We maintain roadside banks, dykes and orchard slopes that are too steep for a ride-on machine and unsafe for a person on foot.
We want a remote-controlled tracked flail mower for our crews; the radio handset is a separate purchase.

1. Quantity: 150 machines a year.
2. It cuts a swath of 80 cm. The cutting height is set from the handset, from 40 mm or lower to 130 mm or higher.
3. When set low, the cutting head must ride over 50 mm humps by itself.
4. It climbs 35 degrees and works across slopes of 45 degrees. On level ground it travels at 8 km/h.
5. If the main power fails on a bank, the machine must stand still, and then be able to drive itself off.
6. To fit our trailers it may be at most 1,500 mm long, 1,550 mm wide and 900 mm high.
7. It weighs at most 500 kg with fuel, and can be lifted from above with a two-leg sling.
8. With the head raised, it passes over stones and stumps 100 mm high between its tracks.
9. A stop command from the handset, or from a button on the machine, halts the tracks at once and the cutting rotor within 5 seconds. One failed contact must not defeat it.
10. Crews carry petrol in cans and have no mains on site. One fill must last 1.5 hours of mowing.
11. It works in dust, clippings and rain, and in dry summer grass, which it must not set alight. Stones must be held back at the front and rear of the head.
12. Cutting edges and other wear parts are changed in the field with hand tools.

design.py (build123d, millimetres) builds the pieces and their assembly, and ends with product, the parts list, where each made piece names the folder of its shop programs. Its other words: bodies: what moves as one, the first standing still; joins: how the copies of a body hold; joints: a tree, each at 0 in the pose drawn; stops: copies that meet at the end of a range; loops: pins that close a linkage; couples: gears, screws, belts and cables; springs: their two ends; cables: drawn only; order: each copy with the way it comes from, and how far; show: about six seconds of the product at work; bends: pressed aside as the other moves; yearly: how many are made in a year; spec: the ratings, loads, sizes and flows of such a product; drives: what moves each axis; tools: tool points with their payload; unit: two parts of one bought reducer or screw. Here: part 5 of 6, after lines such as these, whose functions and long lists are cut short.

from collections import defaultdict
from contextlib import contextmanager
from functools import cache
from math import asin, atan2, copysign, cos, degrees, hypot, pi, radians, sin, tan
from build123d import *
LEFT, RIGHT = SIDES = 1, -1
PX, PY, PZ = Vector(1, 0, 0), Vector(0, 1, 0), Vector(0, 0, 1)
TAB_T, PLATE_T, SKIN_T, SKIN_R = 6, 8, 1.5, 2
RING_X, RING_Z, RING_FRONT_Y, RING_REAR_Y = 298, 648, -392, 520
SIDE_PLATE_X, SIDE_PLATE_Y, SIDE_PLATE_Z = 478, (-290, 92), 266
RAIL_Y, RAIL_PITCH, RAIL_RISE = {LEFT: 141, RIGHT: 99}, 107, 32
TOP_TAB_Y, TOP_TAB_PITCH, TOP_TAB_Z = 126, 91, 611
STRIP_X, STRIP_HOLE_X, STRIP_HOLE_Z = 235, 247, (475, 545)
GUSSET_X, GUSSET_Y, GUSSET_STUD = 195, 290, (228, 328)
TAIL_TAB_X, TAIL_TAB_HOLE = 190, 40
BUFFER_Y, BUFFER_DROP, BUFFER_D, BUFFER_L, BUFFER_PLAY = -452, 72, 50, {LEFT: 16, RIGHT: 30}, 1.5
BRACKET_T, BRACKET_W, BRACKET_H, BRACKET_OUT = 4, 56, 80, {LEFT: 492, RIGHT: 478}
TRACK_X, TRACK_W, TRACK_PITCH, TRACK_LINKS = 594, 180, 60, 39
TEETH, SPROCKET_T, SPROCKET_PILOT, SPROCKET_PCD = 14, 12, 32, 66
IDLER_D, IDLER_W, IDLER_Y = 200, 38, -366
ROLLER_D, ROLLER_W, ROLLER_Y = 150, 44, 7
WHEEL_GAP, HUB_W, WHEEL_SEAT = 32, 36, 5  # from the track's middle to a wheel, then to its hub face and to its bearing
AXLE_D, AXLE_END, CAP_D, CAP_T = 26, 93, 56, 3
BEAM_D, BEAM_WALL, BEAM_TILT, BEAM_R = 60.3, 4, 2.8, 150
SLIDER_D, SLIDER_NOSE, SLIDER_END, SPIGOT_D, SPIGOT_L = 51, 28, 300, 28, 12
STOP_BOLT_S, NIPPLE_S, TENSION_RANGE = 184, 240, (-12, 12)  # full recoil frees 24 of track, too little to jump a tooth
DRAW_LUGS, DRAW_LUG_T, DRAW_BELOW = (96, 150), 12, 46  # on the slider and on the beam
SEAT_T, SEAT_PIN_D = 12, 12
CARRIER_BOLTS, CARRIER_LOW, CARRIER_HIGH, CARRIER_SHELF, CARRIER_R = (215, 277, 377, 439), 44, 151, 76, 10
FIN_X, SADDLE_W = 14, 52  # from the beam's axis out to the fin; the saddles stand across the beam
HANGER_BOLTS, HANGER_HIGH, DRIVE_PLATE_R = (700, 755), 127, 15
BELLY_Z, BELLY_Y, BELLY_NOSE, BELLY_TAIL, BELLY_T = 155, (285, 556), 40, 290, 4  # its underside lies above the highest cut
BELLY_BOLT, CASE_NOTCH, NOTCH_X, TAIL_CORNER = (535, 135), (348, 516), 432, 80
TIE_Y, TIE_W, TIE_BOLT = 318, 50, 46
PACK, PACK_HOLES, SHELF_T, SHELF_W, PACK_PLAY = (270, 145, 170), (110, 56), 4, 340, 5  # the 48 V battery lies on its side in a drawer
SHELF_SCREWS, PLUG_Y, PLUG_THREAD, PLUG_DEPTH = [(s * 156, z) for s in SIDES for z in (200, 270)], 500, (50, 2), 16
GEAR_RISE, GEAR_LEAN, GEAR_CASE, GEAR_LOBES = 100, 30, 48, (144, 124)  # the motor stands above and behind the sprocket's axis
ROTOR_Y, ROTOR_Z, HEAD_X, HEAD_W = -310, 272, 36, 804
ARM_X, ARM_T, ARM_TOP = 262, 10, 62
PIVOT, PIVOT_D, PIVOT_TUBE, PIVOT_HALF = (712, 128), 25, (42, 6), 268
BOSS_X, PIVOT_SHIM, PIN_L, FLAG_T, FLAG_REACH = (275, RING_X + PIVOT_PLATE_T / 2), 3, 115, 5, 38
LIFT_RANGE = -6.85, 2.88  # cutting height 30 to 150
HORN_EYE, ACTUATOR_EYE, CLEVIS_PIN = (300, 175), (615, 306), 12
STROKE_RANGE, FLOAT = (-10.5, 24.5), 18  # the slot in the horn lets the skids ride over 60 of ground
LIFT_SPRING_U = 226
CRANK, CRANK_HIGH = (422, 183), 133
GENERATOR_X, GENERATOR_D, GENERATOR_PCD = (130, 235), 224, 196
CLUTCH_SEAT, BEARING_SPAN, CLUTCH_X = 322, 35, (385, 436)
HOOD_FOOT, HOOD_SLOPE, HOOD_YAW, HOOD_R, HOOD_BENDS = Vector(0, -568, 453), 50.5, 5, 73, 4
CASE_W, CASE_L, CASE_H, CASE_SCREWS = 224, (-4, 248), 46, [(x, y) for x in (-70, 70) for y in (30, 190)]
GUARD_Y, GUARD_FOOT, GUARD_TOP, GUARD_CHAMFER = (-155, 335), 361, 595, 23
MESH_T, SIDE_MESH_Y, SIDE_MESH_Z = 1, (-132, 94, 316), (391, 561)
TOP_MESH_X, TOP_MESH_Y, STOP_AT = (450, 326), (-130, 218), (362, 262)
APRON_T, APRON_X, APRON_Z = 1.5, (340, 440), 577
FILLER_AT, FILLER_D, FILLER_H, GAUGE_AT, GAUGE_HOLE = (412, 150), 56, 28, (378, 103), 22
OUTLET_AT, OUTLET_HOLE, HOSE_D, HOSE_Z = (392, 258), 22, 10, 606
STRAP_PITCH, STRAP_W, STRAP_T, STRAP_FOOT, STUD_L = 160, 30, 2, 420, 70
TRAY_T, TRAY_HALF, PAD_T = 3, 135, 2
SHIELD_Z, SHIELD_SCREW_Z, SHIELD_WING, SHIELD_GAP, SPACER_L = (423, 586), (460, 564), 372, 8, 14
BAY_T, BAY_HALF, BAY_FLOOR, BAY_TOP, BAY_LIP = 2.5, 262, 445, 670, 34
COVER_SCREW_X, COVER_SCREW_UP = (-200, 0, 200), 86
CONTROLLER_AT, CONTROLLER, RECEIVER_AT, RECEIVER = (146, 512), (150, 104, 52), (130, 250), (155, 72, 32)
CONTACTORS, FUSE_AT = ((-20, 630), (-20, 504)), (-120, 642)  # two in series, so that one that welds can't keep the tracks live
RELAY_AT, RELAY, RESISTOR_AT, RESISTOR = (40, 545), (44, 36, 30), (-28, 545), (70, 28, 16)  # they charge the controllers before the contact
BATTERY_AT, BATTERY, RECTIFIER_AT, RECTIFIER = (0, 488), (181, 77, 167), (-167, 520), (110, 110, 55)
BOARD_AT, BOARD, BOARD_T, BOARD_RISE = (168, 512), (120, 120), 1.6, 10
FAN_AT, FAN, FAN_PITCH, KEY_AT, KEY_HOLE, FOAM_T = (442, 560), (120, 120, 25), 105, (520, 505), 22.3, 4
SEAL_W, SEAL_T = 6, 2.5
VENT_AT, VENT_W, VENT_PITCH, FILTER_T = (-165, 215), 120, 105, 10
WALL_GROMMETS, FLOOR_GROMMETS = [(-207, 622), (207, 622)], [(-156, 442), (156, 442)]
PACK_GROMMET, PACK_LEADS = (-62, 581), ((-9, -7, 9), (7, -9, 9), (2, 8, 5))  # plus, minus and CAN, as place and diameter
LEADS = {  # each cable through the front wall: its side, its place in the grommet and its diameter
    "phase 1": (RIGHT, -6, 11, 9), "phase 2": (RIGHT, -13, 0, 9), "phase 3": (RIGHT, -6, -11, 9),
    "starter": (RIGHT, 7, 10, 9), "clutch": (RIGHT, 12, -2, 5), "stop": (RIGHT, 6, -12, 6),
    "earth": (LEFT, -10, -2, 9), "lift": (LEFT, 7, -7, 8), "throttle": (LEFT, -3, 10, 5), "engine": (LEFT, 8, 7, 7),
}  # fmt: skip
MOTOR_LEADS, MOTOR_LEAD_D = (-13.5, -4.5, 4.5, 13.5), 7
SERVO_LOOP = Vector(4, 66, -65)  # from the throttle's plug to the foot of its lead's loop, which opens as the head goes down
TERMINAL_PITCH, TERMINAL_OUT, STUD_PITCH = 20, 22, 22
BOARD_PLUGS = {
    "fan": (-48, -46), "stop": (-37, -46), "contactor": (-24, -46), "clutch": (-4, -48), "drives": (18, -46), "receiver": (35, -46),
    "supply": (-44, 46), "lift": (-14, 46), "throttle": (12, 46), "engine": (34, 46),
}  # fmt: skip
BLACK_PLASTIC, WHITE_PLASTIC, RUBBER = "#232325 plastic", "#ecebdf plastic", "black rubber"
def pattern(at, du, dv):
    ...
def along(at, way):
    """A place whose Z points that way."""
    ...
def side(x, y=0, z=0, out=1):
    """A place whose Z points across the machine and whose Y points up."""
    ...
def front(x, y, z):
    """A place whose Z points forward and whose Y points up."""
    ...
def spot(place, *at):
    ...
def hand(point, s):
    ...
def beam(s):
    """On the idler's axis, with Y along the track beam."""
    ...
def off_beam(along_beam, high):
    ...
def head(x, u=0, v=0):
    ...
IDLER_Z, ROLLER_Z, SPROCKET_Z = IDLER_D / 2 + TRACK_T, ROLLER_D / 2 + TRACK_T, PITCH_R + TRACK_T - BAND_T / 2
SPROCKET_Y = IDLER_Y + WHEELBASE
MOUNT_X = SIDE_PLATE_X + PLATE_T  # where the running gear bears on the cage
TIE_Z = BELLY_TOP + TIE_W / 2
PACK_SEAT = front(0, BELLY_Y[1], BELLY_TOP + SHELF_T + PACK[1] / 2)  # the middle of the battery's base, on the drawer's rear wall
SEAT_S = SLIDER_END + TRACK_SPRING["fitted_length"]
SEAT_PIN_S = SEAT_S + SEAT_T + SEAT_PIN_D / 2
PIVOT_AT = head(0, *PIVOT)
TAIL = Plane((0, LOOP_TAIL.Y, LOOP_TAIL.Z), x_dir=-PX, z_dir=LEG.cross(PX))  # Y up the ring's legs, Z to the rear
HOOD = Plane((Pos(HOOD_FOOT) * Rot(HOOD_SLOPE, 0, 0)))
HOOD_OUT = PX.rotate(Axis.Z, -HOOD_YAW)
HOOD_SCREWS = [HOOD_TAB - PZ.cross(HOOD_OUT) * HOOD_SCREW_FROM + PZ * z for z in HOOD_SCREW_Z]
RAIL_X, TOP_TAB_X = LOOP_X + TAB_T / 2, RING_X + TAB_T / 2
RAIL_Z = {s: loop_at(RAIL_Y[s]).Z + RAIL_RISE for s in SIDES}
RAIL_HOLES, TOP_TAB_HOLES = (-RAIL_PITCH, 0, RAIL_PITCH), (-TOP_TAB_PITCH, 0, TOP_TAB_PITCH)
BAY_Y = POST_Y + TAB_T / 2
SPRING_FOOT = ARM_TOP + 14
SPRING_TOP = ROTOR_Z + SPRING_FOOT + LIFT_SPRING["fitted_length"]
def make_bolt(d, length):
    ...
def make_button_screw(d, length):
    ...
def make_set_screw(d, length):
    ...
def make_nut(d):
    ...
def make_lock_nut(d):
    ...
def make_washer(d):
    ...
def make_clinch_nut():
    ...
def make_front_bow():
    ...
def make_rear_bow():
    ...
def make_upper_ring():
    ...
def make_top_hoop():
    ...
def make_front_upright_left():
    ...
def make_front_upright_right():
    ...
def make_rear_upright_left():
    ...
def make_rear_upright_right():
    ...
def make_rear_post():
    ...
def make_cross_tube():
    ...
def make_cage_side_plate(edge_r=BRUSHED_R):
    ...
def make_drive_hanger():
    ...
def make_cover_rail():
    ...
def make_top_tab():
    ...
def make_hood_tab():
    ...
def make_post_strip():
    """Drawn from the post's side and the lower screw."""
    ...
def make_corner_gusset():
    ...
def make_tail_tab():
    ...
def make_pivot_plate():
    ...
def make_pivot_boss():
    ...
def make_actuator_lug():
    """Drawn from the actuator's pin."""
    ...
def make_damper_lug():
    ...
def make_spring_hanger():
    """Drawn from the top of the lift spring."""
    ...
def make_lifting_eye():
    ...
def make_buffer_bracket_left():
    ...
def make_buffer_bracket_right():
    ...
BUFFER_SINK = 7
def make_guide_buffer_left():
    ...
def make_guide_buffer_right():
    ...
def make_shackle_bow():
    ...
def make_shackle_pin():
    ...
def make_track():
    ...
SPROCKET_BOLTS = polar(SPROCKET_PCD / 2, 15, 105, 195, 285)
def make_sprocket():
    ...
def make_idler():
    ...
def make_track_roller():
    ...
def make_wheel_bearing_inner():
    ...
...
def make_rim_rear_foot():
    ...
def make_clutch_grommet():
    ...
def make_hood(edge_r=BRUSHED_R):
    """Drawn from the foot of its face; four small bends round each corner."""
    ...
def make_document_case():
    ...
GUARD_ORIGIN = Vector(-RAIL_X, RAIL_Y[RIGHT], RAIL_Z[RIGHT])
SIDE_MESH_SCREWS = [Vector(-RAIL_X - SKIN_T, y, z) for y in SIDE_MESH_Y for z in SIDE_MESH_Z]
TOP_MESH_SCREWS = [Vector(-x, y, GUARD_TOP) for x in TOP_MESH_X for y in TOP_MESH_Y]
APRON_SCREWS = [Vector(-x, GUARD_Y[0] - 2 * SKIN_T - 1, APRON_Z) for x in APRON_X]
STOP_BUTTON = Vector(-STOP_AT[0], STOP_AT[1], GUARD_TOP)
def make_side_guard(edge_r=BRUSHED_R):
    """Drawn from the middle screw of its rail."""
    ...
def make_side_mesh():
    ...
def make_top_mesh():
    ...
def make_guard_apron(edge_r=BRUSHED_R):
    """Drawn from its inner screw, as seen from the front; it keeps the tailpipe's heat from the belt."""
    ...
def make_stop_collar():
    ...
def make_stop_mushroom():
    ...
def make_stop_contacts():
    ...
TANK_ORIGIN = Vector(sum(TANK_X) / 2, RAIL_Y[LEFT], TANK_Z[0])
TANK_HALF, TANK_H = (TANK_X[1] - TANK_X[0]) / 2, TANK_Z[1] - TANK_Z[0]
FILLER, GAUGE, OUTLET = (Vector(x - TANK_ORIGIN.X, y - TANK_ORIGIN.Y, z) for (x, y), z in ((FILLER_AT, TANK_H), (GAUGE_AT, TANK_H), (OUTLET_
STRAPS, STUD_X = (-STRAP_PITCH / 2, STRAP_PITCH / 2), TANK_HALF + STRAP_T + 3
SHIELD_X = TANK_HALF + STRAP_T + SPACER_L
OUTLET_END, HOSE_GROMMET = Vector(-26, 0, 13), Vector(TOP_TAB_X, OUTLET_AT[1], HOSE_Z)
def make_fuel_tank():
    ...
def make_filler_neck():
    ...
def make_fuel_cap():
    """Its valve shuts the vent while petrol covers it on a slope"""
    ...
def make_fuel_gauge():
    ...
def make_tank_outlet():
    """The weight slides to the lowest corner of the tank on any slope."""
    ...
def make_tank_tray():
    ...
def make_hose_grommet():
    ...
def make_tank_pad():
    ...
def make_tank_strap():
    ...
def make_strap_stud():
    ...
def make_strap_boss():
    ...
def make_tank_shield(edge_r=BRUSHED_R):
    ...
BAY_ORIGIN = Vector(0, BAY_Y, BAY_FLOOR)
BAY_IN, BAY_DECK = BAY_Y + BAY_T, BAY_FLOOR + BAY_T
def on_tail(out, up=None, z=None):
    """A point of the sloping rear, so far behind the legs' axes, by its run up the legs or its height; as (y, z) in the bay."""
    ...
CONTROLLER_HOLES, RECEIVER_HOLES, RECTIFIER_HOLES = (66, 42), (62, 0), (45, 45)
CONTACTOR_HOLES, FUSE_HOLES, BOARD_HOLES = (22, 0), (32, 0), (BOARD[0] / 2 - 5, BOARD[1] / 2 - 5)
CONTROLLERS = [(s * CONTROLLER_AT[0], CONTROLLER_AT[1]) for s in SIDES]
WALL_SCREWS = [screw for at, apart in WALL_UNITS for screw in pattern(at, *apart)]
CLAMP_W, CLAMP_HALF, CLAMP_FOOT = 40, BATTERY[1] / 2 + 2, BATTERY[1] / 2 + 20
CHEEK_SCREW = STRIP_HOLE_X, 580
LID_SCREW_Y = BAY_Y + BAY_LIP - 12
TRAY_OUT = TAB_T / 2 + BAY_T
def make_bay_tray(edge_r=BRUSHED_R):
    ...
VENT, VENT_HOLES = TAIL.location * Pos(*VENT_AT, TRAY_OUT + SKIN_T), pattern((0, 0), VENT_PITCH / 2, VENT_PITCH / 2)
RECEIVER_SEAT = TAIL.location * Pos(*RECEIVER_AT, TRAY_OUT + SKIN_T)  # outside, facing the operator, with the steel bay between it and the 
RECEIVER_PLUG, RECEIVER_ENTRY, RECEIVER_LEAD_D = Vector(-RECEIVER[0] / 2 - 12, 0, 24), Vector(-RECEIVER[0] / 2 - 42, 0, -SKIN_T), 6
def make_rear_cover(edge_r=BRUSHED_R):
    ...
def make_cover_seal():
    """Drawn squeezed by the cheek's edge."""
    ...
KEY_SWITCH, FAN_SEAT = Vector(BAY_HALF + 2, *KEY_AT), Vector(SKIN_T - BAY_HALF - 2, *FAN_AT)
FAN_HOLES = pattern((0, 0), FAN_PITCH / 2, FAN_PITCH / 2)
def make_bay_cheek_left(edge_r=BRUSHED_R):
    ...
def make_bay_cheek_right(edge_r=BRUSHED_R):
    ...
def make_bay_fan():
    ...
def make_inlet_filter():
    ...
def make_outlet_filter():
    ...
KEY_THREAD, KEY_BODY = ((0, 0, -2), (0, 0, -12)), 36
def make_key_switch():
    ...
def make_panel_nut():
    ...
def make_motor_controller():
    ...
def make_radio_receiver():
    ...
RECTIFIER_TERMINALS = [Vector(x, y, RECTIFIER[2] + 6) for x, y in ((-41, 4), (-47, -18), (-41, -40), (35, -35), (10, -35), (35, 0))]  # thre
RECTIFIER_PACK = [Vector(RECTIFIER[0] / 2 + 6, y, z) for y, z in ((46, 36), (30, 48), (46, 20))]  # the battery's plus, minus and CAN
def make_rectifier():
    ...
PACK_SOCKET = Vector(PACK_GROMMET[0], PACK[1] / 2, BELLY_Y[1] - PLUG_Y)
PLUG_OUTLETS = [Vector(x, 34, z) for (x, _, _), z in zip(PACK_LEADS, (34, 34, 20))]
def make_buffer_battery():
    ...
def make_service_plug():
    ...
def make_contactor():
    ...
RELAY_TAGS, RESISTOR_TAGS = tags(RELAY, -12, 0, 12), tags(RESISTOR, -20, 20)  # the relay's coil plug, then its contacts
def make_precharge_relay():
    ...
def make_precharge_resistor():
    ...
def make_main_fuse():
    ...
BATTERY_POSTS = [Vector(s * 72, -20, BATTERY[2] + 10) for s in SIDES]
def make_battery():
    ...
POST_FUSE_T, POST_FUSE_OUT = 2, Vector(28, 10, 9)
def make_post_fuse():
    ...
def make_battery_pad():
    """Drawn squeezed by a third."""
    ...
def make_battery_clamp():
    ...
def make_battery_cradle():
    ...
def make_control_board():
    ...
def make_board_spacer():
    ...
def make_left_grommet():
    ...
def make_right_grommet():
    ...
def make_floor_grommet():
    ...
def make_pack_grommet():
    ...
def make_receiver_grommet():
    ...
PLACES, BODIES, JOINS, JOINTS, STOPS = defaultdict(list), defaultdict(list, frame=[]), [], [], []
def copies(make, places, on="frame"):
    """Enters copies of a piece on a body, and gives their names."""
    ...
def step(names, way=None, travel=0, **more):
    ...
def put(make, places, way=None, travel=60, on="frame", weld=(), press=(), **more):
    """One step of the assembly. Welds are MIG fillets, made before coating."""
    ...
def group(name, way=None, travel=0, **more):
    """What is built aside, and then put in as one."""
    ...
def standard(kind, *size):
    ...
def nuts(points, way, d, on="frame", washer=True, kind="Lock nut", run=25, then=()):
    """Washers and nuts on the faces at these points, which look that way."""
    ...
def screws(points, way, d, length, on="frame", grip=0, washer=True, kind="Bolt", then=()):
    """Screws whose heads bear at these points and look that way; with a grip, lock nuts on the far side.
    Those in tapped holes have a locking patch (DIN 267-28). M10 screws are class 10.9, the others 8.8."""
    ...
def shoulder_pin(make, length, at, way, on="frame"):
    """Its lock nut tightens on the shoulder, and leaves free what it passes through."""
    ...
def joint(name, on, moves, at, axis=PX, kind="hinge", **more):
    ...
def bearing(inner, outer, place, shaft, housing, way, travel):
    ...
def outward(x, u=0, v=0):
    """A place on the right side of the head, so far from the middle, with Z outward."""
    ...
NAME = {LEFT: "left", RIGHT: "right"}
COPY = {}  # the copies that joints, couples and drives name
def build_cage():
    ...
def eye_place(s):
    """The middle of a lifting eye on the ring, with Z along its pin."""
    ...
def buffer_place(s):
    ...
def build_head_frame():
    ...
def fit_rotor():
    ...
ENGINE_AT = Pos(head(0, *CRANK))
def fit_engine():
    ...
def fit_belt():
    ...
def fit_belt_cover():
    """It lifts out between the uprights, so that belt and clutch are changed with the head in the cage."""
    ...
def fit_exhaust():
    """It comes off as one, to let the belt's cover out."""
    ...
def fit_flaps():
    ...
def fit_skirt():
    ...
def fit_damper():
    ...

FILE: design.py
def fit_head():
    for s, make in ((LEFT, make_guide_buffer_left), (RIGHT, make_guide_buffer_right)):
        seat, inward = spot(buffer_place(s)), PX * -s
        put(make, along(seat, inward), inward, 200)
        screws([seat + inward * (BUFFER_L[s] - BUFFER_SINK)], inward, 8, 25 if s == LEFT else 40, washer=False, kind="Button screw", then=[inward * 10, PZ * -300])
        nuts([seat - inward * BRACKET_T], -inward, 8, washer=False, run=100)
    rear, eye = head(ARM_X, *ACTUATOR_EYE), head(ARM_X, *HORN_EYE)
    way = (eye - rear).normalized()
    COPY["actuator at"] = at = Plane(rear, x_dir=PX, z_dir=way).location
    COPY["actuator"] = copies(make_actuator_case, at, "actuator") + copies(make_actuator_rod, at, "actuator rod")
    step(COPY["actuator"], path=[way * 50, PZ * -500])
    shoulder_pin(make_clevis_pin, CLEVIS_L, rear - PX * CLEVIS_L / 2, -PX, "actuator")
    with group("mowing head", turn={"at": tuple(PIVOT_AT), "axis": tuple(PX), "angle": 10}, path=[PY * -100, PZ * -800]):
        build_head_frame()
        for s in SIDES:
            put(make_pivot_bush, side(s * PIVOT_HALF, PIVOT_AT.Y, PIVOT_AT.Z, s), PX * s, 250, "head", press=[COPY["pivot tube"]])
        fit_rotor()
        fit_engine()
        fit_belt()
        fit_flaps()
        fit_skirt()
    for s in SIDES:
        at = Pos(s * BOSS_X[1], PIVOT_AT.Y, PIVOT_AT.Z)
        put(make_pivot_shim, side(s * BOSS_X[0], PIVOT_AT.Y, PIVOT_AT.Z, -s), PY, 300)
        with group(f"{NAME[s]} pivot pin", PX * s, 350):
            pin = put(make_pivot_pin, at * side(0, out=s))
            put(make_pivot_flag, at * side(min(0, s * FLAG_T)), PX * s, 20, weld=[pin])
        screws([spot(at, s * FLAG_T, FLAG_REACH)], PX * s, 8, 16)
    shoulder_pin(make_clevis_pin, CLEVIS_L, eye + PX * CLEVIS_L / 2, PX, "actuator rod")
    COPY["lift spring ends"] = head(ARM_X, LIFT_SPRING_U, SPRING_TOP - ROTOR_Z), head(ARM_X, LIFT_SPRING_U, SPRING_FOOT)
    COPY["lift spring"] = put(make_lift_spring, Pos(COPY["lift spring ends"][1]), path=[PX * -32, PZ * 500])
    joint("lift", "frame", "head", PIVOT_AT, -PX, range=LIFT_RANGE)
    joint("actuator swing", "frame", "actuator", rear, range=(-10, 10))
    joint("stroke", "actuator", "actuator rod", eye, way, "slide", range=STROKE_RANGE)
    STOPS.extend({"joint": "stroke", "at": end, "between": COPY["actuator"]} for end in STROKE_RANGE)


def fit_wheels(s, kind, make, y, z, on):
    """A wheel on each end of an axle."""
    for out in SIDES:
        name, at = f"{NAME[s]} {'outer' if out == s else 'inner'} {kind}", lambda far: side(s * TRACK_X + out * far, y, z, out)
        with group(name, PX * out, 100):
            wheel = put(make, at(WHEEL_GAP), on=name)
            inner, outer = bearing(make_wheel_bearing_inner, make_wheel_bearing_outer, at(WHEEL_GAP + WHEEL_SEAT), on, name, PX * out, 50)
            put(make_wheel_circlip, at(CAP_FROM), PX * out, 30, name)
        JOINS.append([outer, wheel, "press"])
        put(make_wheel_cap, at(CAP_FROM), PX * out, 60, on)
        nuts([spot(at(NUT_FROM))], PX * out, 16, on, False, run=40)
        joint(name, on, name, spot(at(WHEEL_GAP)))
        COPY["wheels", s].append((name, wheel))


def build_track_unit(s):
    at, out, slider = beam(s), PX * s, f"{NAME[s]} slider"
    way, up = spot(at, 0, 1) - spot(at), spot(at, 0, 0, 1) - spot(at)
    COPY["wheels", s] = []
    pipe = put(make_track_beam, at * Rot(0, 90 - 90 * s, 0))
    put(make_seat_pin, at * side(0, SEAT_PIN_S), out, 80, weld=[pipe])
    put(make_beam_fin, at * side(s * (FIN_X + PLATE_T / 2)), up, 40, weld=[pipe])
    plate = put(make_drive_plate_left if s == LEFT else make_drive_plate_right, at, way, 60, weld=[pipe])
    put(make_case_shoe, side(min(s * MOUNT_X, s * (MOUNT_X - GEAR_CASE)), SPROCKET_Y, SPROCKET_Z), -out, 40, weld=[plate])
    axle = put(make_roller_axle, side(s * TRACK_X, ROLLER_Y, ROLLER_Z), -up, 40)
    put(make_axle_saddle, [at * front(0, ROLLER_ON_BEAM[0] + k * (AXLE_D + PLATE_T) / 2, 0) for k in (-1, 1)], -up, 60, weld=[pipe, axle])
    lug = lambda far: at * front(0, far + DRAW_LUG_T, 0)
    put(make_beam_lug, lug(DRAW_LUGS[1]), -up, 60, weld=[pipe])
    put(make_grease_nipple, at * side(s * BEAM_D / 2, NIPPLE_S, 0, s), out, 20)
    put(make_spring_seat, at * front(0, SEAT_S + SEAT_T, 0), -way, 400)
    COPY["track spring", s] = put(make_track_spring, at * Pos(0, SLIDER_END, 0) * Rot(-90, 0, 0), -way, 400, slider), spot(at, 0, SLIDER_END), spot(at, 0, SEAT_S)
    with group(slider, -way, 200):
        bar = put(make_idler_slider, at * Rot(-90, 0, 0), on=slider)
        put(make_slider_lug, lug(DRAW_LUGS[0]), -up, 60, slider, weld=[bar])
        put(make_idler_axle, side(s * TRACK_X, IDLER_Y, IDLER_Z), out, 140, slider)
        put(standard("Set screw", 10, 16), at * front(0, -AXLE_D / 2 - 16, 0), -way, 30, slider)
    # Screwed in, the draw bolt pulls the idler back against its spring to change the track; at work its head stands clear. It reaches through its lug with the spring free.
    nuts([spot(at, 0, DRAW_LUGS[0] + DRAW_LUG_T, -DRAW_BELOW)], way, 12, slider, False, "Nut", 2, [up * -100])
    screws([spot(at, 0, DRAW_LUGS[1] + DRAW_LUG_T + 1 - TENSION_RANGE[0], -DRAW_BELOW)], way, 12, 100, slider, washer=False)
    stop = shoulder_pin(make_slider_stop, BEAM_D, spot(at, s * BEAM_D / 2, STOP_BOLT_S), out)
    joint(f"{NAME[s]} tension", "frame", slider, spot(at), way, "slide", range=TENSION_RANGE)
    STOPS.extend({"joint": f"{NAME[s]} tension", "at": end, "between": [bar, stop]} for end in TENSION_RANGE)
    put(make_track_carrier, at * Pos(0, sum(CARRIER_BOLTS) / 4, 0) * Rot(0, 0, 90 - 90 * s), up, 100)
    screws([spot(at, s * (FIN_X + 2 * PLATE_T), far, CARRIER_LOW) for far in CARRIER_BOLTS], out, 10, 30, grip=2 * PLATE_T, washer=False)
    fit_wheels(s, "idler", make_idler, IDLER_Y, IDLER_Z, slider)
    fit_wheels(s, "roller", make_track_roller, ROLLER_Y, ROLLER_Z, "frame")
    drive, motor = f"{NAME[s]} track", f"{NAME[s]} motor"
    turned = side(s * MOUNT_X, SPROCKET_Y, SPROCKET_Z, s)
    gear = turned * Rot(0, 0, -s * GEAR_LEAN)
    COPY["motor at", s] = raised = gear * Pos(0, GEAR_RISE)
    fixed = copies(make_gearbox_case, gear) + copies(make_motor_stator, raised) + copies(make_motor_brake, raised)
    COPY["gear", s] = fixed[1], copies(make_motor_rotor, raised, motor)[0], copies(make_gearbox_output, turned, drive)[0]
    step([*fixed, *COPY["gear", s][1:]], -out, 200)
    screws([spot(gear, u, v, PLATE_T) for u, v in GEAR_BOLTS], out, 10, 25)
    COPY["sprocket", s] = put(make_sprocket, turned * Pos(0, 0, OUTPUT_FACE), out, 120, drive)
    screws([spot(turned, u, v, OUTPUT_FACE + SPROCKET_T) for u, v in SPROCKET_BOLTS], out, 10, 25, drive)
    joint(drive, "frame", drive, spot(gear))
    joint(motor, "frame", motor, spot(raised))


def fit_tracks():
    flush = dict(grip=2 * PLATE_T, washer=False, kind="Countersunk screw")
    for s in SIDES:
        with group(f"{NAME[s]} track unit", path=[PZ * -45, PX * (450 * s)]):
            build_track_unit(s)
        screws([Vector(s * (MOUNT_X + PLATE_T), *off_beam(far, CARRIER_HIGH)) for far in CARRIER_BOLTS], PX * s, 10, 30)
        nuts([Vector(s * SIDE_PLATE_X, *off_beam(far, CARRIER_HIGH)) for far in CARRIER_BOLTS], PX * -s, 10, washer=False, run=13, then=[Vector(0, 50, -300)])
        screws([Vector(s * (MOUNT_X + PLATE_T), *off_beam(far, HANGER_HIGH)) for far in HANGER_BOLTS], PX * s, 10, 30, **flush)
    with group("tie beam", -PZ, 300):
        tie = put(make_tie_beam, side(0, TIE_Y, TIE_Z))
        guard = put(make_belly_guard, Pos(), -PZ, 150, weld=[tie])
        for s in SIDES:
            put(make_tie_plate, side(s * TIE_HALF, TIE_Y, TIE_Z, s), PX * s, 30, weld=[tie])
            put(make_belly_lug, side(min(s * TIE_HALF, s * MOUNT_X), *BELLY_BOLT), PX * s, 30, weld=[guard])
        put(make_clinch_nut, [front(x, BELLY_Y[1] - BELLY_T, z) for x, z in SHELF_SCREWS], path=[PY * -10, PZ * 150], press=[guard])
    for s in SIDES:
        screws([Vector(s * TIE_HALF, *at) for at in BELLY_BOLTS if at[1] < BELLY_Z], PX * -s, 10, 30, then=[PZ * -300])
        screws([Vector(s * TIE_HALF, *at) for at in BELLY_BOLTS if at[1] > BELLY_Z], PX * -s, 10, 30, then=[PY * -88, PZ * -400])
        nuts([Vector(s * (MOUNT_X + PLATE_T), *at) for at in BELLY_BOLTS], PX * s, 10, washer=False, run=13, then=[PX * (20 * s), PZ * -300])
        # Endless, and running: it slides on from the side with the sprocket in it, before the outer wheels
        COPY["track", s] = put(make_track, Pos(s * TRACK_X, IDLER_Y, 0), in_place="wound")


def fit_pack():
    """With its plug off and four screws out, the battery is drawn out to the rear."""
    with group("battery drawer", PY, 320):
        put(make_pack_shelf, PACK_SEAT)
        put(make_buffer_battery, PACK_SEAT, PZ, 160)
        screws([spot(PACK_SEAT, x, y, -SHELF_T) for x, y in pattern((0, 0), *PACK_HOLES)], PY, 6, 16)
    screws([Vector(x, BELLY_Y[1] + SHELF_T, z) for x, z in SHELF_SCREWS], PY, 6, 16)
    put(make_service_plug, Pos(spot(PACK_SEAT, PACK_SOCKET)), path=[PZ * (PLUG_DEPTH + 4), PY * 92, PZ * -300])


def on_wall(x, z):
    """On the back of the bay's front wall, with Z to the rear and Y up."""
    return Plane((x, BAY_IN, z), x_dir=-PX, z_dir=PY).location


BATTERY_SEAT = Pos(*BATTERY_AT, BAY_DECK + STRAP_T)


def fit_bay():
    wall, floor = lambda places: [Vector(x, BAY_Y, z) for x, z in places], lambda places: [Vector(x, y, BAY_FLOOR) for x, y in places]
    tail = lambda out, up, xs: [BAY_ORIGIN + Vector(x, *on_tail(out, up)) for x in xs]
    lid, small = lambda z: [Vector(x, LID_SCREW_Y, z) for x in COVER_SCREW_X], dict(washer=False, kind="Button screw")
    with group("electrics bay", PY, 400):
        tray = put(make_bay_tray, Pos(BAY_ORIGIN))
        put(make_clinch_nut, [along(p, -PZ) for p in lid(BAY_TOP - BAY_T)], path=[PZ * -5, PY * 300], press=[tray])
        put(make_clinch_nut, [along(p, -TAIL.z_dir) for p in tail(TAB_T / 2, COVER_SCREW_UP, COVER_SCREW_X)], -TAIL.z_dir, 30, press=[tray])
        entries = [put(make, front(x, BAY_IN, z), -PY, 30) for make, (x, z) in zip((make_right_grommet, make_left_grommet), WALL_GROMMETS)]
        JOINS.extend([name, tray, "snap"] for name in entries + put(make_floor_grommet, [Pos(p) for p in floor(FLOOR_GROMMETS)], PZ, 30))
        JOINS.append([put(make_pack_grommet, Pos(*PACK_GROMMET, BAY_FLOOR), PZ, 30), tray, "snap"])
        for make, places in ((make_motor_controller, CONTROLLERS), (make_contactor, CONTACTORS), (make_main_fuse, [FUSE_AT]), (make_precharge_relay, [RELAY_AT]), (make_precharge_resistor, [RESISTOR_AT])):
            put(make, [on_wall(*at) for at in places], PY, 300)
        screws(wall(WALL_SCREWS), -PY, 5, 10, **small)
        put(make_rectifier, Pos(*RECTIFIER_AT, BAY_DECK), PZ, 250)
        screws(floor(pattern(RECTIFIER_AT, *RECTIFIER_HOLES)), -PZ, 5, 10, **small)
        put(make_battery_cradle, Pos(*BATTERY_AT, BAY_DECK), path=[PZ * 10, PY * 20, PZ * 240])
        put(make_battery, BATTERY_SEAT, PZ, 250)
        with group("battery clamp", path=[PZ * 30, PX * 130, PZ * 250]):
            clamp = put(make_battery_clamp, BATTERY_SEAT)
            JOINS.append([put(make_battery_pad, BATTERY_SEAT * Pos(0, 0, BATTERY[2]), -PZ, 200), clamp, "glue"])
        minus, plus = (spot(BATTERY_SEAT, at) for at in BATTERY_POSTS)
        put(make_post_fuse, Pos(plus), PZ, 60)
        screws([plus + PZ * POST_FUSE_T], PZ, 5, 10, **small)
        screws([minus], PZ, 5, 8, kind="Button screw")
        screws([p + PZ * (BAY_T + 2 * STRAP_T) for p in floor(pattern(BATTERY_AT, 0, CLAMP_FOOT))], PZ, 5, 16, grip=BAY_T + 2 * STRAP_T, **small)
        posts = floor(pattern(BOARD_AT, *BOARD_HOLES))
        put(make_board_spacer, [Pos(p + PZ * BAY_T) for p in posts], PZ, 250)
        screws(posts, -PZ, 3, 6, **small)
        put(make_control_board, Pos(*BOARD_AT, BAY_DECK + BOARD_RISE), PZ, 250)
        screws([p + PZ * (BAY_T + BOARD_RISE + BOARD_T) for p in posts], PZ, 3, 6, **small)
        for s, make in ((LEFT, make_bay_cheek_left), (RIGHT, make_bay_cheek_right)):
            put(make, Pos(BAY_ORIGIN), PX * s, 60)
        screws([p + PZ * (BAY_T + SKIN_T) for p in floor(pattern((0, CHEEK_SCREW[1]), CHEEK_SCREW[0], 0))], PZ, 5, 12, grip=BAY_T + SKIN_T, **small)
    screws([Vector(s * STRIP_HOLE_X, BAY_IN + SKIN_T, z) for s in SIDES for z in STRIP_HOLE_Z], PY, 6, 12)
    screws(tail(TRAY_OUT, TAIL_TAB_HOLE, (-TAIL_TAB_X, TAIL_TAB_X)), TAIL.z_dir, 6, 12)
    put(make_bay_fan, side(*FAN_SEAT), path=[PZ * 20, PY * 20, PZ * 200])
    inlet = side(*(FAN_SEAT - PX * SKIN_T), RIGHT)
    put(make_inlet_filter, inlet, path=[PX * -2, PZ * 300])
    screws([spot(inlet, u, v, FILTER_T) for u, v in FAN_HOLES], -PX, 4, 45, **small)
    nuts([spot(inlet, u, v, -SKIN_T - FAN[2]) for u, v in FAN_HOLES], PX, 4, washer=False, run=9, then=[PZ * 15, PY * 30, PZ * 300])
    put(make_key_switch, side(*KEY_SWITCH), PX, 50)
    put(make_panel_nut, side(*(KEY_SWITCH - PX * SKIN_T), RIGHT), -PX, 40)
    with group("rear cover", TAIL.z_dir, 400):
        cover = put(make_rear_cover, Pos(BAY_ORIGIN))
        seals = put(make_cover_seal, [Pos(BAY_ORIGIN + PX * (s * (BAY_HALF + SEAL_W / 2))) for s in SIDES], -TAIL.z_dir - PZ, 50)
        JOINS.extend([*([seal, cover, "glue"] for seal in seals), [put(make_receiver_grommet, RECEIVER_SEAT * Pos(RECEIVER_ENTRY), TAIL.z_dir, 30), cover, "snap"]])
        put(make_radio_receiver, RECEIVER_SEAT, TAIL.z_dir, 30)
        screws([spot(RECEIVER_SEAT, u, v, -SKIN_T) for u, v in pattern((0, 0), *RECEIVER_HOLES)], -TAIL.z_dir, 5, 10, **small)
        put(make_outlet_filter, VENT, TAIL.z_dir, 30)
        screws([spot(VENT, u, v, FILTER_T) for u, v in VENT_HOLES], TAIL.z_dir, 4, 20, grip=FILTER_T + SKIN_T, **small)
    screws(lid(BAY_TOP + SKIN_T), PZ, 6, 12, kind="Button screw")
    screws(tail(TRAY_OUT + SKIN_T, COVER_SCREW_UP, COVER_SCREW_X), TAIL.z_dir, 6, 12, kind="Button screw")


def fit_tank():
    at = Pos(TANK_ORIGIN)
    tray = put(make_tank_tray, at, PX, 400)
    JOINS.append([put(make_hose_grommet, side(*HOSE_GROMMET), PX, 30), tray, "snap"])
    screws([Vector(RAIL_X + TRAY_T, RAIL_Y[LEFT] + y, RAIL_Z[LEFT]) for y in RAIL_HOLES], PX, 6, 12)
    screws([Vector(TOP_TAB_X + TRAY_T, TOP_TAB_Y + y, TOP_TAB_Z) for y in TOP_TAB_HOLES], PX, 6, 12)
    JOINS.extend([pad, tray, "glue"] for pad in put(make_tank_pad, [at * Pos(0, y, 0) for y in STRAPS], PZ, 400))
    with group("tank", PZ, 400):
        tank = put(make_fuel_tank, at)
        put(make_filler_neck, at * Pos(FILLER), PZ, 30, weld=[tank])  # spin welded
        fittings = put(make_fuel_gauge, at * Pos(GAUGE), PZ, 200), put(make_tank_outlet, at * Pos(OUTLET), in_place="threaded")
        JOINS.extend([name, tank, "snap"] for name in fittings)
        put(make_fuel_cap, at * Pos(FILLER + PZ * FILLER_H), PZ, 30)
    stud = -PAD_T - TRAY_T - 12
    for k, y in enumerate(STRAPS):
        with group(f"tank strap {k + 1}", PZ, 400):
            strap = put(make_tank_strap, at * Pos(0, y, 0))
            for s in SIDES:
                put(make_strap_stud, at * Pos(s * STUD_X, y, stud), PX * s, 20, weld=[strap])
            put(make_strap_boss, [side(TANK_ORIGIN.X + TANK_HALF + STRAP_T, TANK_ORIGIN.Y + y, z) for z in SHIELD_SCREW_Z], PX, 20, weld=[strap])
    for s in SIDES:
        nuts([spot(at, s * STUD_X, y, -PAD_T - TRAY_T) for y in STRAPS], -PZ, 6, run=13, then=[Vector(-50 * (s > 0), 0, -1), PZ * -400])
    put(make_tank_shield, at, PX, 250)
    screws([Vector(TANK_ORIGIN.X + SHIELD_X + SKIN_T, TANK_ORIGIN.Y + y, z) for y in STRAPS for z in SHIELD_SCREW_Z], PX, 6, 12)


def fit_covers():
    small = dict(washer=False, kind="Button screw")
    with group("side guard", -PX, 400):
        put(make_side_guard, Pos(GUARD_ORIGIN))
        put(make_side_mesh, side(-RAIL_X, SIDE_MESH_Y[0], SIDE_MESH_Z[0]), PX, 250)
        screws(SIDE_MESH_SCREWS, -PX, 5, 10, grip=SKIN_T + MESH_T, **small)
        put(make_top_mesh, Pos(-TOP_MESH_X[0], TOP_MESH_Y[0], GUARD_TOP - SKIN_T - MESH_T), -PZ, 300)
        screws(TOP_MESH_SCREWS, PZ, 5, 10, grip=SKIN_T + MESH_T, **small)
        put(make_guard_apron, front(*APRON_SCREWS[0]), -PY, 30)
        screws([p - PY * APRON_T for p in APRON_SCREWS], -PY, 5, 12, grip=SKIN_T + APRON_T, kind="Button screw")
        step(copies(make_stop_collar, Pos(STOP_BUTTON)) + copies(make_stop_mushroom, Pos(STOP_BUTTON)), PZ, 60)
        put(make_stop_contacts, Pos(STOP_BUTTON - PZ * SKIN_T), -PZ, 250)
    screws([Vector(-RAIL_X - SKIN_T, RAIL_Y[RIGHT] + y, RAIL_Z[RIGHT]) for y in RAIL_HOLES], -PX, 6, 12)
    screws([Vector(-TOP_TAB_X - SKIN_T, TOP_TAB_Y + y, TOP_TAB_Z) for y in TOP_TAB_HOLES], -PX, 6, 12)
    with group("hood", HOOD.z_dir + PZ * 0.2, 500):
        put(make_hood, Pos(HOOD_FOOT))
        put(make_document_case, HOOD.location, HOOD.z_dir, 30)
        screws([HOOD.from_local_coords((x, y, -SKIN_T)) for x, y in CASE_SCREWS], -HOOD.z_dir, 6, 12)
    for s in SIDES:
        screws([hand(p + HOOD_OUT * SKIN_T, s) for p in HOOD_SCREWS], hand(HOOD_OUT, s), 6, 12)
        stud = Vector(s * GUSSET_STUD[0], GUSSET_STUD[1], RING_Z - TAB_T / 2)  # for the top cover, which is an extra
        screws([stud], -PZ, 8, 45, washer=False, then=[PY * -90, PZ * 300])
        nuts([stud + PZ * TAB_T], PZ, 8, run=60)
        name, at = f"{NAME[s]} shackle", eye_place(s) * Rot(0, 0, 180 + (4 if s == LEFT else -2))
        put(make_shackle_bow, at, PZ, 100, name)
        put(make_shackle_pin, at, -PY, 70, name)
        joint(name, "frame", name, spot(at), PY, slack=True)


with group("cage"):
    build_cage()
fit_head()
fit_damper()
fit_tracks()
fit_belt_cover()
fit_exhaust()
fit_bay()
fit_pack()
fit_tank()
fit_covers()

# ---------------------------------------------------------------- cables

CABLES, RED = [], "#c0281e rubber"


def cable(d, finish, *corners):
    """Straight runs between corners, with bends of three and a half diameters. A corner is a point, or (body, point)."""
    bodies, points = zip(*((c[0], Vector(c[1])) if isinstance(tuple(c)[0], str) else ("frame", Vector(c)) for c in corners))
    ways = [(b - a).normalized() for a, b in zip(points, points[1:])]
    through = [(bodies[0], points[0], ways[0])]
    for on, p, a, b in zip(bodies[1:], points[1:], ways, ways[1:]):
        cut = 3.5 * d * tan(radians(a.get_angle(b)) / 2)
        through += [(on, p - a * cut, a), (on, p + b * cut, b)]
    through.append((bodies[-1], points[-1], ways[-1]))
    CABLES.append({"d": d, "finish": finish, "through": [[on, tuple(p), tuple(way)] for on, p, way in through]})


def terminal(s, k):
    return Vector(s * (CONTROLLER_AT[0] + k * TERMINAL_PITCH), BAY_IN + TERMINAL_OUT, CONTROLLER_AT[1] + CONTROLLER[1] / 2 + 8)


def at_height(p, z):
    return Vector(p.X, p.Y, z)


def lead(name, finish, in_bay, inside, outside, *beyond):
    """A cable that leaves the bay by its grommet, with a corner on each side of the front wall."""
    s, dx, dz, d = LEADS[name]
    x, z = WALL_GROMMETS[s == LEFT]
    cable(d, finish, *in_bay, *(Vector(x + dx, y, z + dz) for y in (inside, outside)), *beyond)


def from_board(name, z):
    plug = Vector(*BOARD_AT, BAY_DECK + BOARD_RISE + BOARD_T + 10) + Vector(*BOARD_PLUGS[name])
    return plug, at_height(plug, z)


def on_engine(*points):
    return [("head", spot(ENGINE_AT, *p)) for p in points]

def wire_drives():
    rectifier = Vector(*RECTIFIER_AT, BAY_DECK)
    *phases, plus, minus, can = (rectifier + at for at in RECTIFIER_TERMINALS)
    for k, phase in enumerate(phases):  # 16 mm2 each
        box, y = spot(outward(GENERATOR_X[0], *CRANK), *GENERATOR_BOX) + PZ * (13 - 13 * k), 284 + 12 * k
        lead(f"phase {k + 1}", "#e06a18 rubber", [phase], phase.Y, y, ("head", (box.X, y, box.Z)), ("head", box))
    for outlet, stud, (x, y, d), finish in zip(PLUG_OUTLETS, RECTIFIER_PACK, PACK_LEADS, (RED, RUBBER, RUBBER)):
        start = spot(PACK_SEAT, PACK_SOCKET) + outlet
        cable(d, finish, start, *((PACK_GROMMET[0] + x, PACK_GROMMET[1] + y, z) for z in (start.Z, (rectifier + stud).Z)), rectifier + stud)
    fuse_in, fuse_out = (spot(on_wall(*FUSE_AT), s * STUD_PITCH, 0, 32) for s in SIDES)
    (feed, link), (joined, load) = ([spot(on_wall(*at), 0, s * STUD_PITCH / 2, 60) for s in SIDES] for at in CONTACTORS)
    cable(9, RED, plus, at_height(plus, fuse_in.Z), fuse_in)
    cable(9, RED, fuse_out, (fuse_out.X, feed.Y + 10, feed.Z), feed - PX * 4)
    cable(9, RED, link - PZ * 4, (link.X, link.Y + 2, 578), joined + PZ * 4)
    cable(5, RUBBER, can, at_height(can, 560), (-182, 500, 596), (-200, 410, 594), terminal(RIGHT, 3) + Vector(3, 3, 0))
    cable(9, RUBBER, minus, at_height(minus, 615), at_height(terminal(RIGHT, -2), 615), terminal(RIGHT, -2))
    cable(9, RUBBER, terminal(RIGHT, -2) + Vector(0, 7, -3), *(terminal(s, -2) + Vector(0, 52, -1) for s in (RIGHT, LEFT)), terminal(LEFT, -2) + Vector(0, 7, -3))
    for s in SIDES:
        cable(9, RED, load + PX * (4 * s), at_height(terminal(s, -3) + PY * 50, load.Z), terminal(s, -3) + PY * 50, terminal(s, -3) + Vector(0, 7, -3))
        x, y = FLOOR_GROMMETS[s == LEFT]
        for k, across in enumerate(MOTOR_LEADS):  # three phases, then Hall sensors and brake; they pass either side of the brake's lever
            start, down = terminal(s, k - 1), Vector(x + s * across, y, 598)
            end = spot(COPY["motor at", s], -s * (across + copysign(8, across)), MOTOR_BOX.Y - 12, MOTOR_BOX.Z - 30)
            cable(MOTOR_LEAD_D, "#e06a18 rubber" if k < 3 else RUBBER, start, at_height(start, down.Z), down, at_height(down, 400), (down.X, end.Y, end.Z), end)
    (_, relay_in, relay_out), (resistor_in, resistor_out) = ([spot(on_wall(*at), tag) for tag in ends] for at, ends in ((RELAY_AT, RELAY_TAGS), (RESISTOR_AT, RESISTOR_TAGS)))
    cable(3, RED, feed + PX * 4, (relay_in.X, 405, feed.Z), at_height(relay_in, 600), relay_in)
    cable(3, RED, relay_out, at_height(relay_out, 590), at_height(resistor_in, 590), resistor_in)
    cable(3, RED, resistor_out, at_height(resistor_out, 592), (-66, 378, 592), terminal(RIGHT, -3) + PX * 5)


def wire_controls():
    minus, plus = (spot(BATTERY_SEAT, at) - PZ * 4 for at in BATTERY_POSTS)
    post = STARTER_POST + PY * 7
    lead("starter", RED, [plus - PX * 6], plus.Y - 16, 322, (-185, 301, 520), *on_engine(post + Vector(-110, 0, 0), post - PX * 5))
    lead("earth", RUBBER, [minus - PY * 6, (minus.X, 422, minus.Z)], 422, 306, *on_engine((196, 194, 30), (150, 182, -5), (20, 182, -5), (20, 108, -5)))
    plug, above = from_board("supply", 545)
    cable(4, RUBBER, plug - PX * 2, above - PX * 2, (above.X - 2, 500, 600), (minus.X + 26, 500, minus.Z), minus + PY * 6)
    fuse, key_in, key_out = plus + PZ * 4 + POST_FUSE_OUT, *(KEY_SWITCH + Vector(-KEY_BODY, 0, up) for up in (5, -5))
    cable(4, RED, fuse, (fuse.X, key_in.Y, fuse.Z), (106, key_in.Y, fuse.Z), (106, key_in.Y, key_in.Z), key_in)
    cable(4, RED, key_out, (plug.X + 2, key_out.Y, key_out.Z), at_height(plug + PX * 2, key_out.Z), plug + PX * 2)
    fan, (plug, above) = FAN_SEAT + Vector(FAN[2] / 2, 6, FAN[1] / 2), from_board("fan", 666)
    cable(3, RUBBER, plug, above, at_height(fan, above.Z), fan)
    coil_plug, second = (spot(on_wall(*at), -30, 0, 6) for at in CONTACTORS)
    cable(3, RUBBER, coil_plug - PZ * 10, (66.5, coil_plug.Y, coil_plug.Z - 10), (66.5, second.Y, second.Z), second)  # between relay and controller
    plug, above = from_board("contactor", 636)
    cable(4, RUBBER, plug, above, (above.X, coil_plug.Y, above.Z), (coil_plug.X + 30, coil_plug.Y, coil_plug.Z), coil_plug)
    coil_plug = spot(on_wall(*RELAY_AT), RELAY_TAGS[0])
    cable(3, RUBBER, plug - PX * 4, at_height(plug - PX * 4, 645), at_height(coil_plug, 645), coil_plug)
    plug, above = from_board("drives", 606)
    cable(5, RUBBER, plug, above, at_height(terminal(LEFT, 3), 600), terminal(LEFT, 3))
    cable(5, RUBBER, terminal(LEFT, 3) + Vector(0, 7, -4), *(terminal(s, 3) + Vector(0, 28, 12) for s in SIDES), terminal(RIGHT, 3) + Vector(0, 7, -4))
    plug, above = from_board("receiver", 560)
    entry = [spot(RECEIVER_SEAT, RECEIVER_ENTRY.X, 0, out) for out in (-24, RECEIVER_PLUG.Z)]
    cable(RECEIVER_LEAD_D, RUBBER, plug, above, (above.X - 50, 505, 590), (above.X - 90, entry[0].Y - 8, 580), entry[0] + PX * 60, *entry, spot(RECEIVER_SEAT, RECEIVER_PLUG))
    at = COPY["actuator at"]
    actuator = [("actuator", spot(at, x, ACTUATOR_PLUG.Y - out, ACTUATOR_PLUG.Z)) for x, out in ((-60, 28), (0, 28), (0, 0))]
    lead("lift", RUBBER, from_board("lift", 530), 450, 322, *actuator)
    lead("throttle", RUBBER, from_board("throttle", 545), 495, 250, *on_engine(SERVO_PLUG + SERVO_LOOP, SERVO_PLUG + PY * 26, SERVO_PLUG))
    lead("engine", RUBBER, from_board("engine", 540), 490, 268, *on_engine((212, 156, 60), (212, 100, 60), (212, 40, 120), (150, 40, 120)))
    clutch, stop = spot(outward(CLUTCH_X[0], *CRANK), *CLUTCH_PLUG), STOP_BUTTON - PZ * (SKIN_T + 44)
    plug, above = from_board("clutch", 655)
    lead("clutch", RUBBER, [plug, above, (100, 444, above.Z), (-160, 444, above.Z)], 425, 334, (-240, 322, 500), ("head", clutch + PY * 90), ("head", clutch))
    plug, above = from_board("stop", 660)
    lead("stop", RUBBER, [plug, above, (90, 452, above.Z), (-150, 452, above.Z), (-160, 446, 612)], 440, 340, (-250, 330, 525), at_height(stop, 525), stop)


def pipe_engine():
    outlet = TANK_ORIGIN + OUTLET + OUTLET_END  # the hose stays above the carburettor, whose solenoid shuts it
    cable(HOSE_D, RUBBER, outlet, outlet - PX * 13, HOSE_GROMMET + PX * 18, HOSE_GROMMET - PX * 90, *on_engine((150, 212, 138), (40, 212, 124), (40, 26, 124)))
    cable(6, RED, *on_engine(SERVO_CABLE, SERVO_CABLE + Vector(0, -42, -6), (70, -166, 180), (32, -110, 172), (32, -26, 172)))  # the throttle's Bowden cable
    for at, s in zip(CYLINDERS, SIDES):  # plug leads
        plug = spot(at, 57 * s, 4, 208)
        cable(6, "#d8431c rubber", *on_engine(plug, (FAN_X - 32 + 22 * (s < 0), plug.Y, plug.Z), (FAN_X - 14, -s * 200, 150), (105, -s * 200, 150), (105, -s * 153, 132)))


wire_drives()
wire_controls()
pipe_engine()

if __name__ == "__main__":
    assembly = Compound(children=[
        PLACES["Rear bow"][0] * make_rear_bow(),  # Rear bow-1
        PLACES["Cross tube"][0] * make_cross_tube(),  # Cross tube-1
        PLACES["Front bow"][0] * make_front_bow(),  # Front bow-1
        *[at * make_rear_post() for at in PLACES["Rear post"]],  # Rear post
        PLACES["Upper ring"][0] * make_upper_ring(),  # Upper ring-1
        PLACES["Top hoop"][0] * make_top_hoop(),  # Top hoop-1
        PLACES["Front upright left"][0] * make_front_upright_left(),  # Front upright left-1
        PLACES["Rear upright left"][0] * make_rear_upright_left(),  # Rear upright left-1
        *[at * make_cage_side_plate() for at in PLACES["Cage side plate"]],  # Cage side plate
        *[at * make_drive_hanger() for at in PLACES["Drive hanger"]],  # Drive hanger
        *[at * make_cover_rail() for at in PLACES["Cover rail"]],  # Cover rail
        *[at * make_top_tab() for at in PLACES["Top tab"]],  # Top tab
        *[at * make_hood_tab() for at in PLACES["Hood tab"]],  # Hood tab
        *[at * make_post_strip() for at in PLACES["Post strip"]],  # Post strip
        *[at * make_corner_gusset() for at in PLACES["Corner gusset"]],  # Corner gusset
        *[at * make_tail_tab() for at in PLACES["Tail tab"]],  # Tail tab
        *[at * make_pivot_plate() for at in PLACES["Pivot plate"]],  # Pivot plate
        *[at * make_pivot_boss() for at in PLACES["Pivot boss"]],  # Pivot boss
        *[at * make_lifting_eye() for at in PLACES["Lifting eye"]],  # Lifting eye
        PLACES["Buffer bracket left"][0] * make_buffer_bracket_left(),  # Buffer bracket left-1
        PLACES["Actuator lug"][0] * make_actuator_lug(),  # Actuator lug-1
        PLACES["Spring hanger"][0] * make_spring_hanger(),  # Spring hanger-1
        PLACES["Front upright right"][0] * make_front_upright_right(),  # Front upright right-1
        PLACES["Rear upright right"][0] * make_rear_upright_right(),  # Rear upright right-1
        PLACES["Buffer bracket right"][0] * make_buffer_bracket_right(),  # Buffer bracket right-1
        PLACES["Damper lug"][0] * make_damper_lug(),  # Damper lug-1
        PLACES["Guide buffer left"][0] * make_guide_buffer_left(),  # Guide buffer left-1
        PLACES["Button screw M8x25"][0] * make_button_screw(8, 25),  # Button screw M8x25-1
        *[at * make_lock_nut(8) for at in PLACES["Lock nut M8"]],  # Lock nut M8
        PLACES["Guide buffer right"][0] * make_guide_buffer_right(),  # Guide buffer right-1
        PLACES["Button screw M8x40"][0] * make_button_screw(8, 40),  # Button screw M8x40-1
        PLACES["Actuator case"][0] * make_actuator_case(),  # Actuator case-1
        PLACES["Actuator rod"][0] * make_actuator_rod(),  # Actuator rod-1
        *[at * make_clevis_pin() for at in PLACES["Clevis pin"]],  # Clevis pin
        *[at * make_washer(10) for at in PLACES["Washer M10"]],  # Washer M10
        *[at * make_lock_nut(10) for at in PLACES["Lock nut M10"]],  # Lock nut M10
        PLACES["Head shell"][0] * make_head_shell(),  # Head shell-1
        PLACES["Head beam"][0] * make_head_beam(),  # Head beam-1
        PLACES["Head side left"][0] * make_head_side_left(),  # Head side left-1
        PLACES["Head side right"][0] * make_head_side_right(),  # Head side right-1
        PLACES["Lift arm left"][0] * make_lift_arm_left(),  # Lift arm left-1
        PLACES["Lift arm right"][0] * make_lift_arm_right(),  # Lift arm right-1
        PLACES["Arm lug"][0] * make_arm_lug(),  # Arm lug-1
        PLACES["Shell boss"][0] * make_shell_boss(),  # Shell boss-1
        PLACES["Engine deck"][0] * make_engine_deck(),  # Engine deck-1
        PLACES["Drive stay"][0] * make_drive_stay(),  # Drive stay-1
        PLACES["Flap stop"][0] * make_flap_stop(),  # Flap stop-1
        *[at * make_rod_hanger() for at in PLACES["Rod hanger"]],  # Rod hanger
        PLACES["Pivot tube"][0] * make_pivot_tube(),  # Pivot tube-1
        PLACES["Skid left"][0] * make_skid_left(),  # Skid left-1
        *[at * make_skid_cap() for at in PLACES["Skid cap"]],  # Skid cap
        PLACES["Skid right"][0] * make_skid_right(),  # Skid right-1
        *[at * make_cover_pillar() for at in PLACES["Cover pillar"]],  # Cover pillar
        *[at * make_housing_stud() for at in PLACES["Housing stud"]],  # Housing stud
        PLACES["Clutch stop"][0] * make_clutch_stop(),  # Clutch stop-1
        PLACES["Swing pin"][0] * make_swing_pin(),  # Swing pin-1
        PLACES["Adjuster lug"][0] * make_adjuster_lug(),  # Adjuster lug-1
        *[at * make_pivot_bush() for at in PLACES["Pivot bush"]],  # Pivot bush
        PLACES["Rotor tube"][0] * make_rotor_tube(),  # Rotor tube-1
        PLACES["Idle stub"][0] * make_idle_stub(),  # Idle stub-1
        *[at * make_rotor_plug() for at in PLACES["Rotor plug"]],  # Rotor plug
        PLACES["Drive stub"][0] * make_drive_stub(),  # Drive stub-1
        *[at * make_flail_lug() for at in PLACES["Flail lug"]],  # Flail lug
        *[at * make_rotor_end_ring() for at in PLACES["Rotor end ring"]],  # Rotor end ring
        *[at * make_flail_bush() for at in PLACES["Flail bush"]],  # Flail bush
        *[at * make_flail_blade() for at in PLACES["Flail blade"]],  # Flail blade
        *[at * make_bolt(10, 35) for at in PLACES["Bolt M10x35"]],  # Bolt M10x35
        PLACES["Idle housing"][0] * make_idle_housing(),  # Idle housing-1
        *[at * make_rotor_bearing_inner() for at in PLACES["Rotor bearing inner"]],  # Rotor bearing inner
        *[at * make_rotor_bearing_outer() for at in PLACES["Rotor bearing outer"]],  # Rotor bearing outer
        *[at * make_washer(8) for at in PLACES["Washer M8"]],  # Washer M8
        *[at * make_bolt(8, 16) for at in PLACES["Bolt M8x16"]],  # Bolt M8x16
        PLACES["Drive housing"][0] * make_drive_housing(),  # Drive housing-1
        *[at * make_housing_circlip() for at in PLACES["Housing circlip"]],  # Housing circlip
        PLACES["Bearing circlip"][0] * make_bearing_circlip(),  # Bearing circlip-1
        PLACES["Shaft seal"][0] * make_shaft_seal(),  # Shaft seal-1
        PLACES["Cover rim lower"][0] * make_cover_rim_lower(),  # Cover rim lower-1
        PLACES["Rim front foot"][0] * make_rim_front_foot(),  # Rim front foot-1
        PLACES["Rim rear foot"][0] * make_rim_rear_foot(),  # Rim rear foot-1
        PLACES["Clutch grommet"][0] * make_clutch_grommet(),  # Clutch grommet-1
        *[at * make_washer(6) for at in PLACES["Washer M6"]],  # Washer M6
        *[at * make_bolt(6, 12) for at in PLACES["Bolt M6x12"]],  # Bolt M6x12
        PLACES["Slot plate"][0] * make_slot_plate(),  # Slot plate-1
        *[at * make_bolt(6, 10) for at in PLACES["Bolt M6x10"]],  # Bolt M6x10
        PLACES["Rotor key"][0] * make_rotor_key(),  # Rotor key-1
        PLACES["Rotor pulley"][0] * make_rotor_pulley(),  # Rotor pulley-1
        PLACES["Clutch housing"][0] * make_clutch_housing(),  # Clutch housing-1
        *[at * make_main_bearing_inner() for at in PLACES["Main bearing inner"]],  # Main bearing inner
        *[at * make_main_bearing_outer() for at in PLACES["Main bearing outer"]],  # Main bearing outer
        PLACES["Bearing spacer"][0] * make_bearing_spacer(),  # Bearing spacer-1
        *[at * make_bolt(6, 14) for at in PLACES["Bolt M6x14"]],  # Bolt M6x14
        PLACES["Clutch shaft"][0] * make_clutch_shaft(),  # Clutch shaft-1
        PLACES["Clutch spacer"][0] * make_clutch_spacer(),  # Clutch spacer-1
        *[at * make_long_key() for at in PLACES["Long key"]],  # Long key
        PLACES["Clutch field"][0] * make_clutch_field(),  # Clutch field-1
        PLACES["Clutch pulley"][0] * make_clutch_pulley(),  # Clutch pulley-1
        *[at * make_clutch_washer() for at in PLACES["Clutch washer"]],  # Clutch washer
        *[at * make_bolt(10, 25) for at in PLACES["Bolt M10x25"]],  # Bolt M10x25
        *[at * make_engine_shim() for at in PLACES["Engine shim"]],  # Engine shim
        PLACES["Crankcase"][0] * make_crankcase(),  # Crankcase-1
        PLACES["Fan housing"][0] * make_fan_housing(),  # Fan housing-1
        PLACES["Air cleaner"][0] * make_air_cleaner(),  # Air cleaner-1
        PLACES["Carburettor"][0] * make_carburettor(),  # Carburettor-1
        PLACES["Starter"][0] * make_starter(),  # Starter-1
        PLACES["Silencer"][0] * make_silencer(),  # Silencer-1
        *[at * make_valve_cover() for at in PLACES["Valve cover"]],  # Valve cover
        PLACES["Dipstick"][0] * make_dipstick(),  # Dipstick-1
        PLACES["Crankshaft"][0] * make_crankshaft(),  # Crankshaft-1
        PLACES["Throttle actuator"][0] * make_throttle_actuator(),  # Throttle actuator-1
        PLACES["Generator stator"][0] * make_generator_stator(),  # Generator stator-1
        PLACES["Generator rotor"][0] * make_generator_rotor(),  # Generator rotor-1
        *[at * make_bolt(8, 30) for at in PLACES["Bolt M8x30"]],  # Bolt M8x30
        PLACES["Coupling hub"][0] * make_coupling_hub(),  # Coupling hub-1
        PLACES["Set screw M8x16"][0] * make_set_screw(8, 16),  # Set screw M8x16-1
        PLACES["Coupling spider"][0] * make_coupling_spider(),  # Coupling spider-1
        *[at * make_large_washer() for at in PLACES["Large washer"]],  # Large washer
        *[at * make_bolt(8, 25) for at in PLACES["Bolt M8x25"]],  # Bolt M8x25
        PLACES["Coupling bell"][0] * make_coupling_bell(),  # Coupling bell-1
        PLACES["Coupling guard"][0] * make_coupling_guard(),  # Coupling guard-1
        PLACES["Swing arm"][0] * make_swing_arm(),  # Swing arm-1
        PLACES["Swing boss"][0] * make_swing_boss(),  # Swing boss-1
        PLACES["Jockey pin"][0] * make_jockey_pin(),  # Jockey pin-1
        PLACES["Spring peg"][0] * make_spring_peg(),  # Spring peg-1
        *[at * make_swing_bush() for at in PLACES["Swing bush"]],  # Swing bush
        PLACES["Jockey pulley"][0] * make_jockey_pulley(),  # Jockey pulley-1
        *[at * make_jockey_bearing_inner() for at in PLACES["Jockey bearing inner"]],  # Jockey bearing inner
        *[at * make_jockey_bearing_outer() for at in PLACES["Jockey bearing outer"]],  # Jockey bearing outer
        PLACES["Jockey circlip"][0] * make_jockey_circlip(),  # Jockey circlip-1
        PLACES["V belt"][0] * make_v_belt(),  # V belt-1
        PLACES["Spring adjuster"][0] * make_spring_adjuster(),  # Spring adjuster-1
        PLACES["Belt spring"][0] * make_belt_spring(),  # Belt spring-1
        *[at * make_flap() for at in PLACES["Flap"]],  # Flap
        *[at * make_flap_spacer() for at in PLACES["Flap spacer"]],  # Flap spacer
        PLACES["Flap rod"][0] * make_flap_rod(),  # Flap rod-1
        PLACES["Rod flag"][0] * make_rod_flag(),  # Rod flag-1
        PLACES["Rear skirt"][0] * make_rear_skirt(),  # Rear skirt-1
        PLACES["Skirt strip"][0] * make_skirt_strip(),  # Skirt strip-1
        *[at * make_bolt(6, 20) for at in PLACES["Bolt M6x20"]],  # Bolt M6x20
        *[at * make_lock_nut(6) for at in PLACES["Lock nut M6"]],  # Lock nut M6
        *[at * make_pivot_shim() for at in PLACES["Pivot shim"]],  # Pivot shim
        *[at * make_pivot_pin() for at in PLACES["Pivot pin"]],  # Pivot pin
        *[at * make_pivot_flag() for at in PLACES["Pivot flag"]],  # Pivot flag
        PLACES["Lift spring"][0] * make_lift_spring(),  # Lift spring-1
        PLACES["Damper body"][0] * make_damper_body(),  # Damper body-1
        PLACES["Damper rod"][0] * make_damper_rod(),  # Damper rod-1
        *[at * make_track_beam() for at in PLACES["Track beam"]],  # Track beam
        *[at * make_seat_pin() for at in PLACES["Seat pin"]],  # Seat pin
        *[at * make_beam_fin() for at in PLACES["Beam fin"]],  # Beam fin
        PLACES["Drive plate left"][0] * make_drive_plate_left(),  # Drive plate left-1
        *[at * make_case_shoe() for at in PLACES["Case shoe"]],  # Case shoe
        *[at * make_roller_axle() for at in PLACES["Roller axle"]],  # Roller axle
        *[at * make_axle_saddle() for at in PLACES["Axle saddle"]],  # Axle saddle
        *[at * make_beam_lug() for at in PLACES["Beam lug"]],  # Beam lug
        *[at * make_grease_nipple() for at in PLACES["Grease nipple"]],  # Grease nipple
        *[at * make_spring_seat() for at in PLACES["Spring seat"]],  # Spring seat
        *[at * make_track_spring() for at in PLACES["Track spring"]],  # Track spring
        *[at * make_idler_slider() for at in PLACES["Idler slider"]],  # Idler slider
        *[at * make_slider_lug() for at in PLACES["Slider lug"]],  # Slider lug
        *[at * make_idler_axle() for at in PLACES["Idler axle"]],  # Idler axle
        *[at * make_set_screw(10, 16) for at in PLACES["Set screw M10x16"]],  # Set screw M10x16
        *[at * make_nut(12) for at in PLACES["Nut M12"]],  # Nut M12
        *[at * make_bolt(12, 100) for at in PLACES["Bolt M12x100"]],  # Bolt M12x100
        *[at * make_slider_stop() for at in PLACES["Slider stop"]],  # Slider stop
        *[at * make_track_carrier() for at in PLACES["Track carrier"]],  # Track carrier
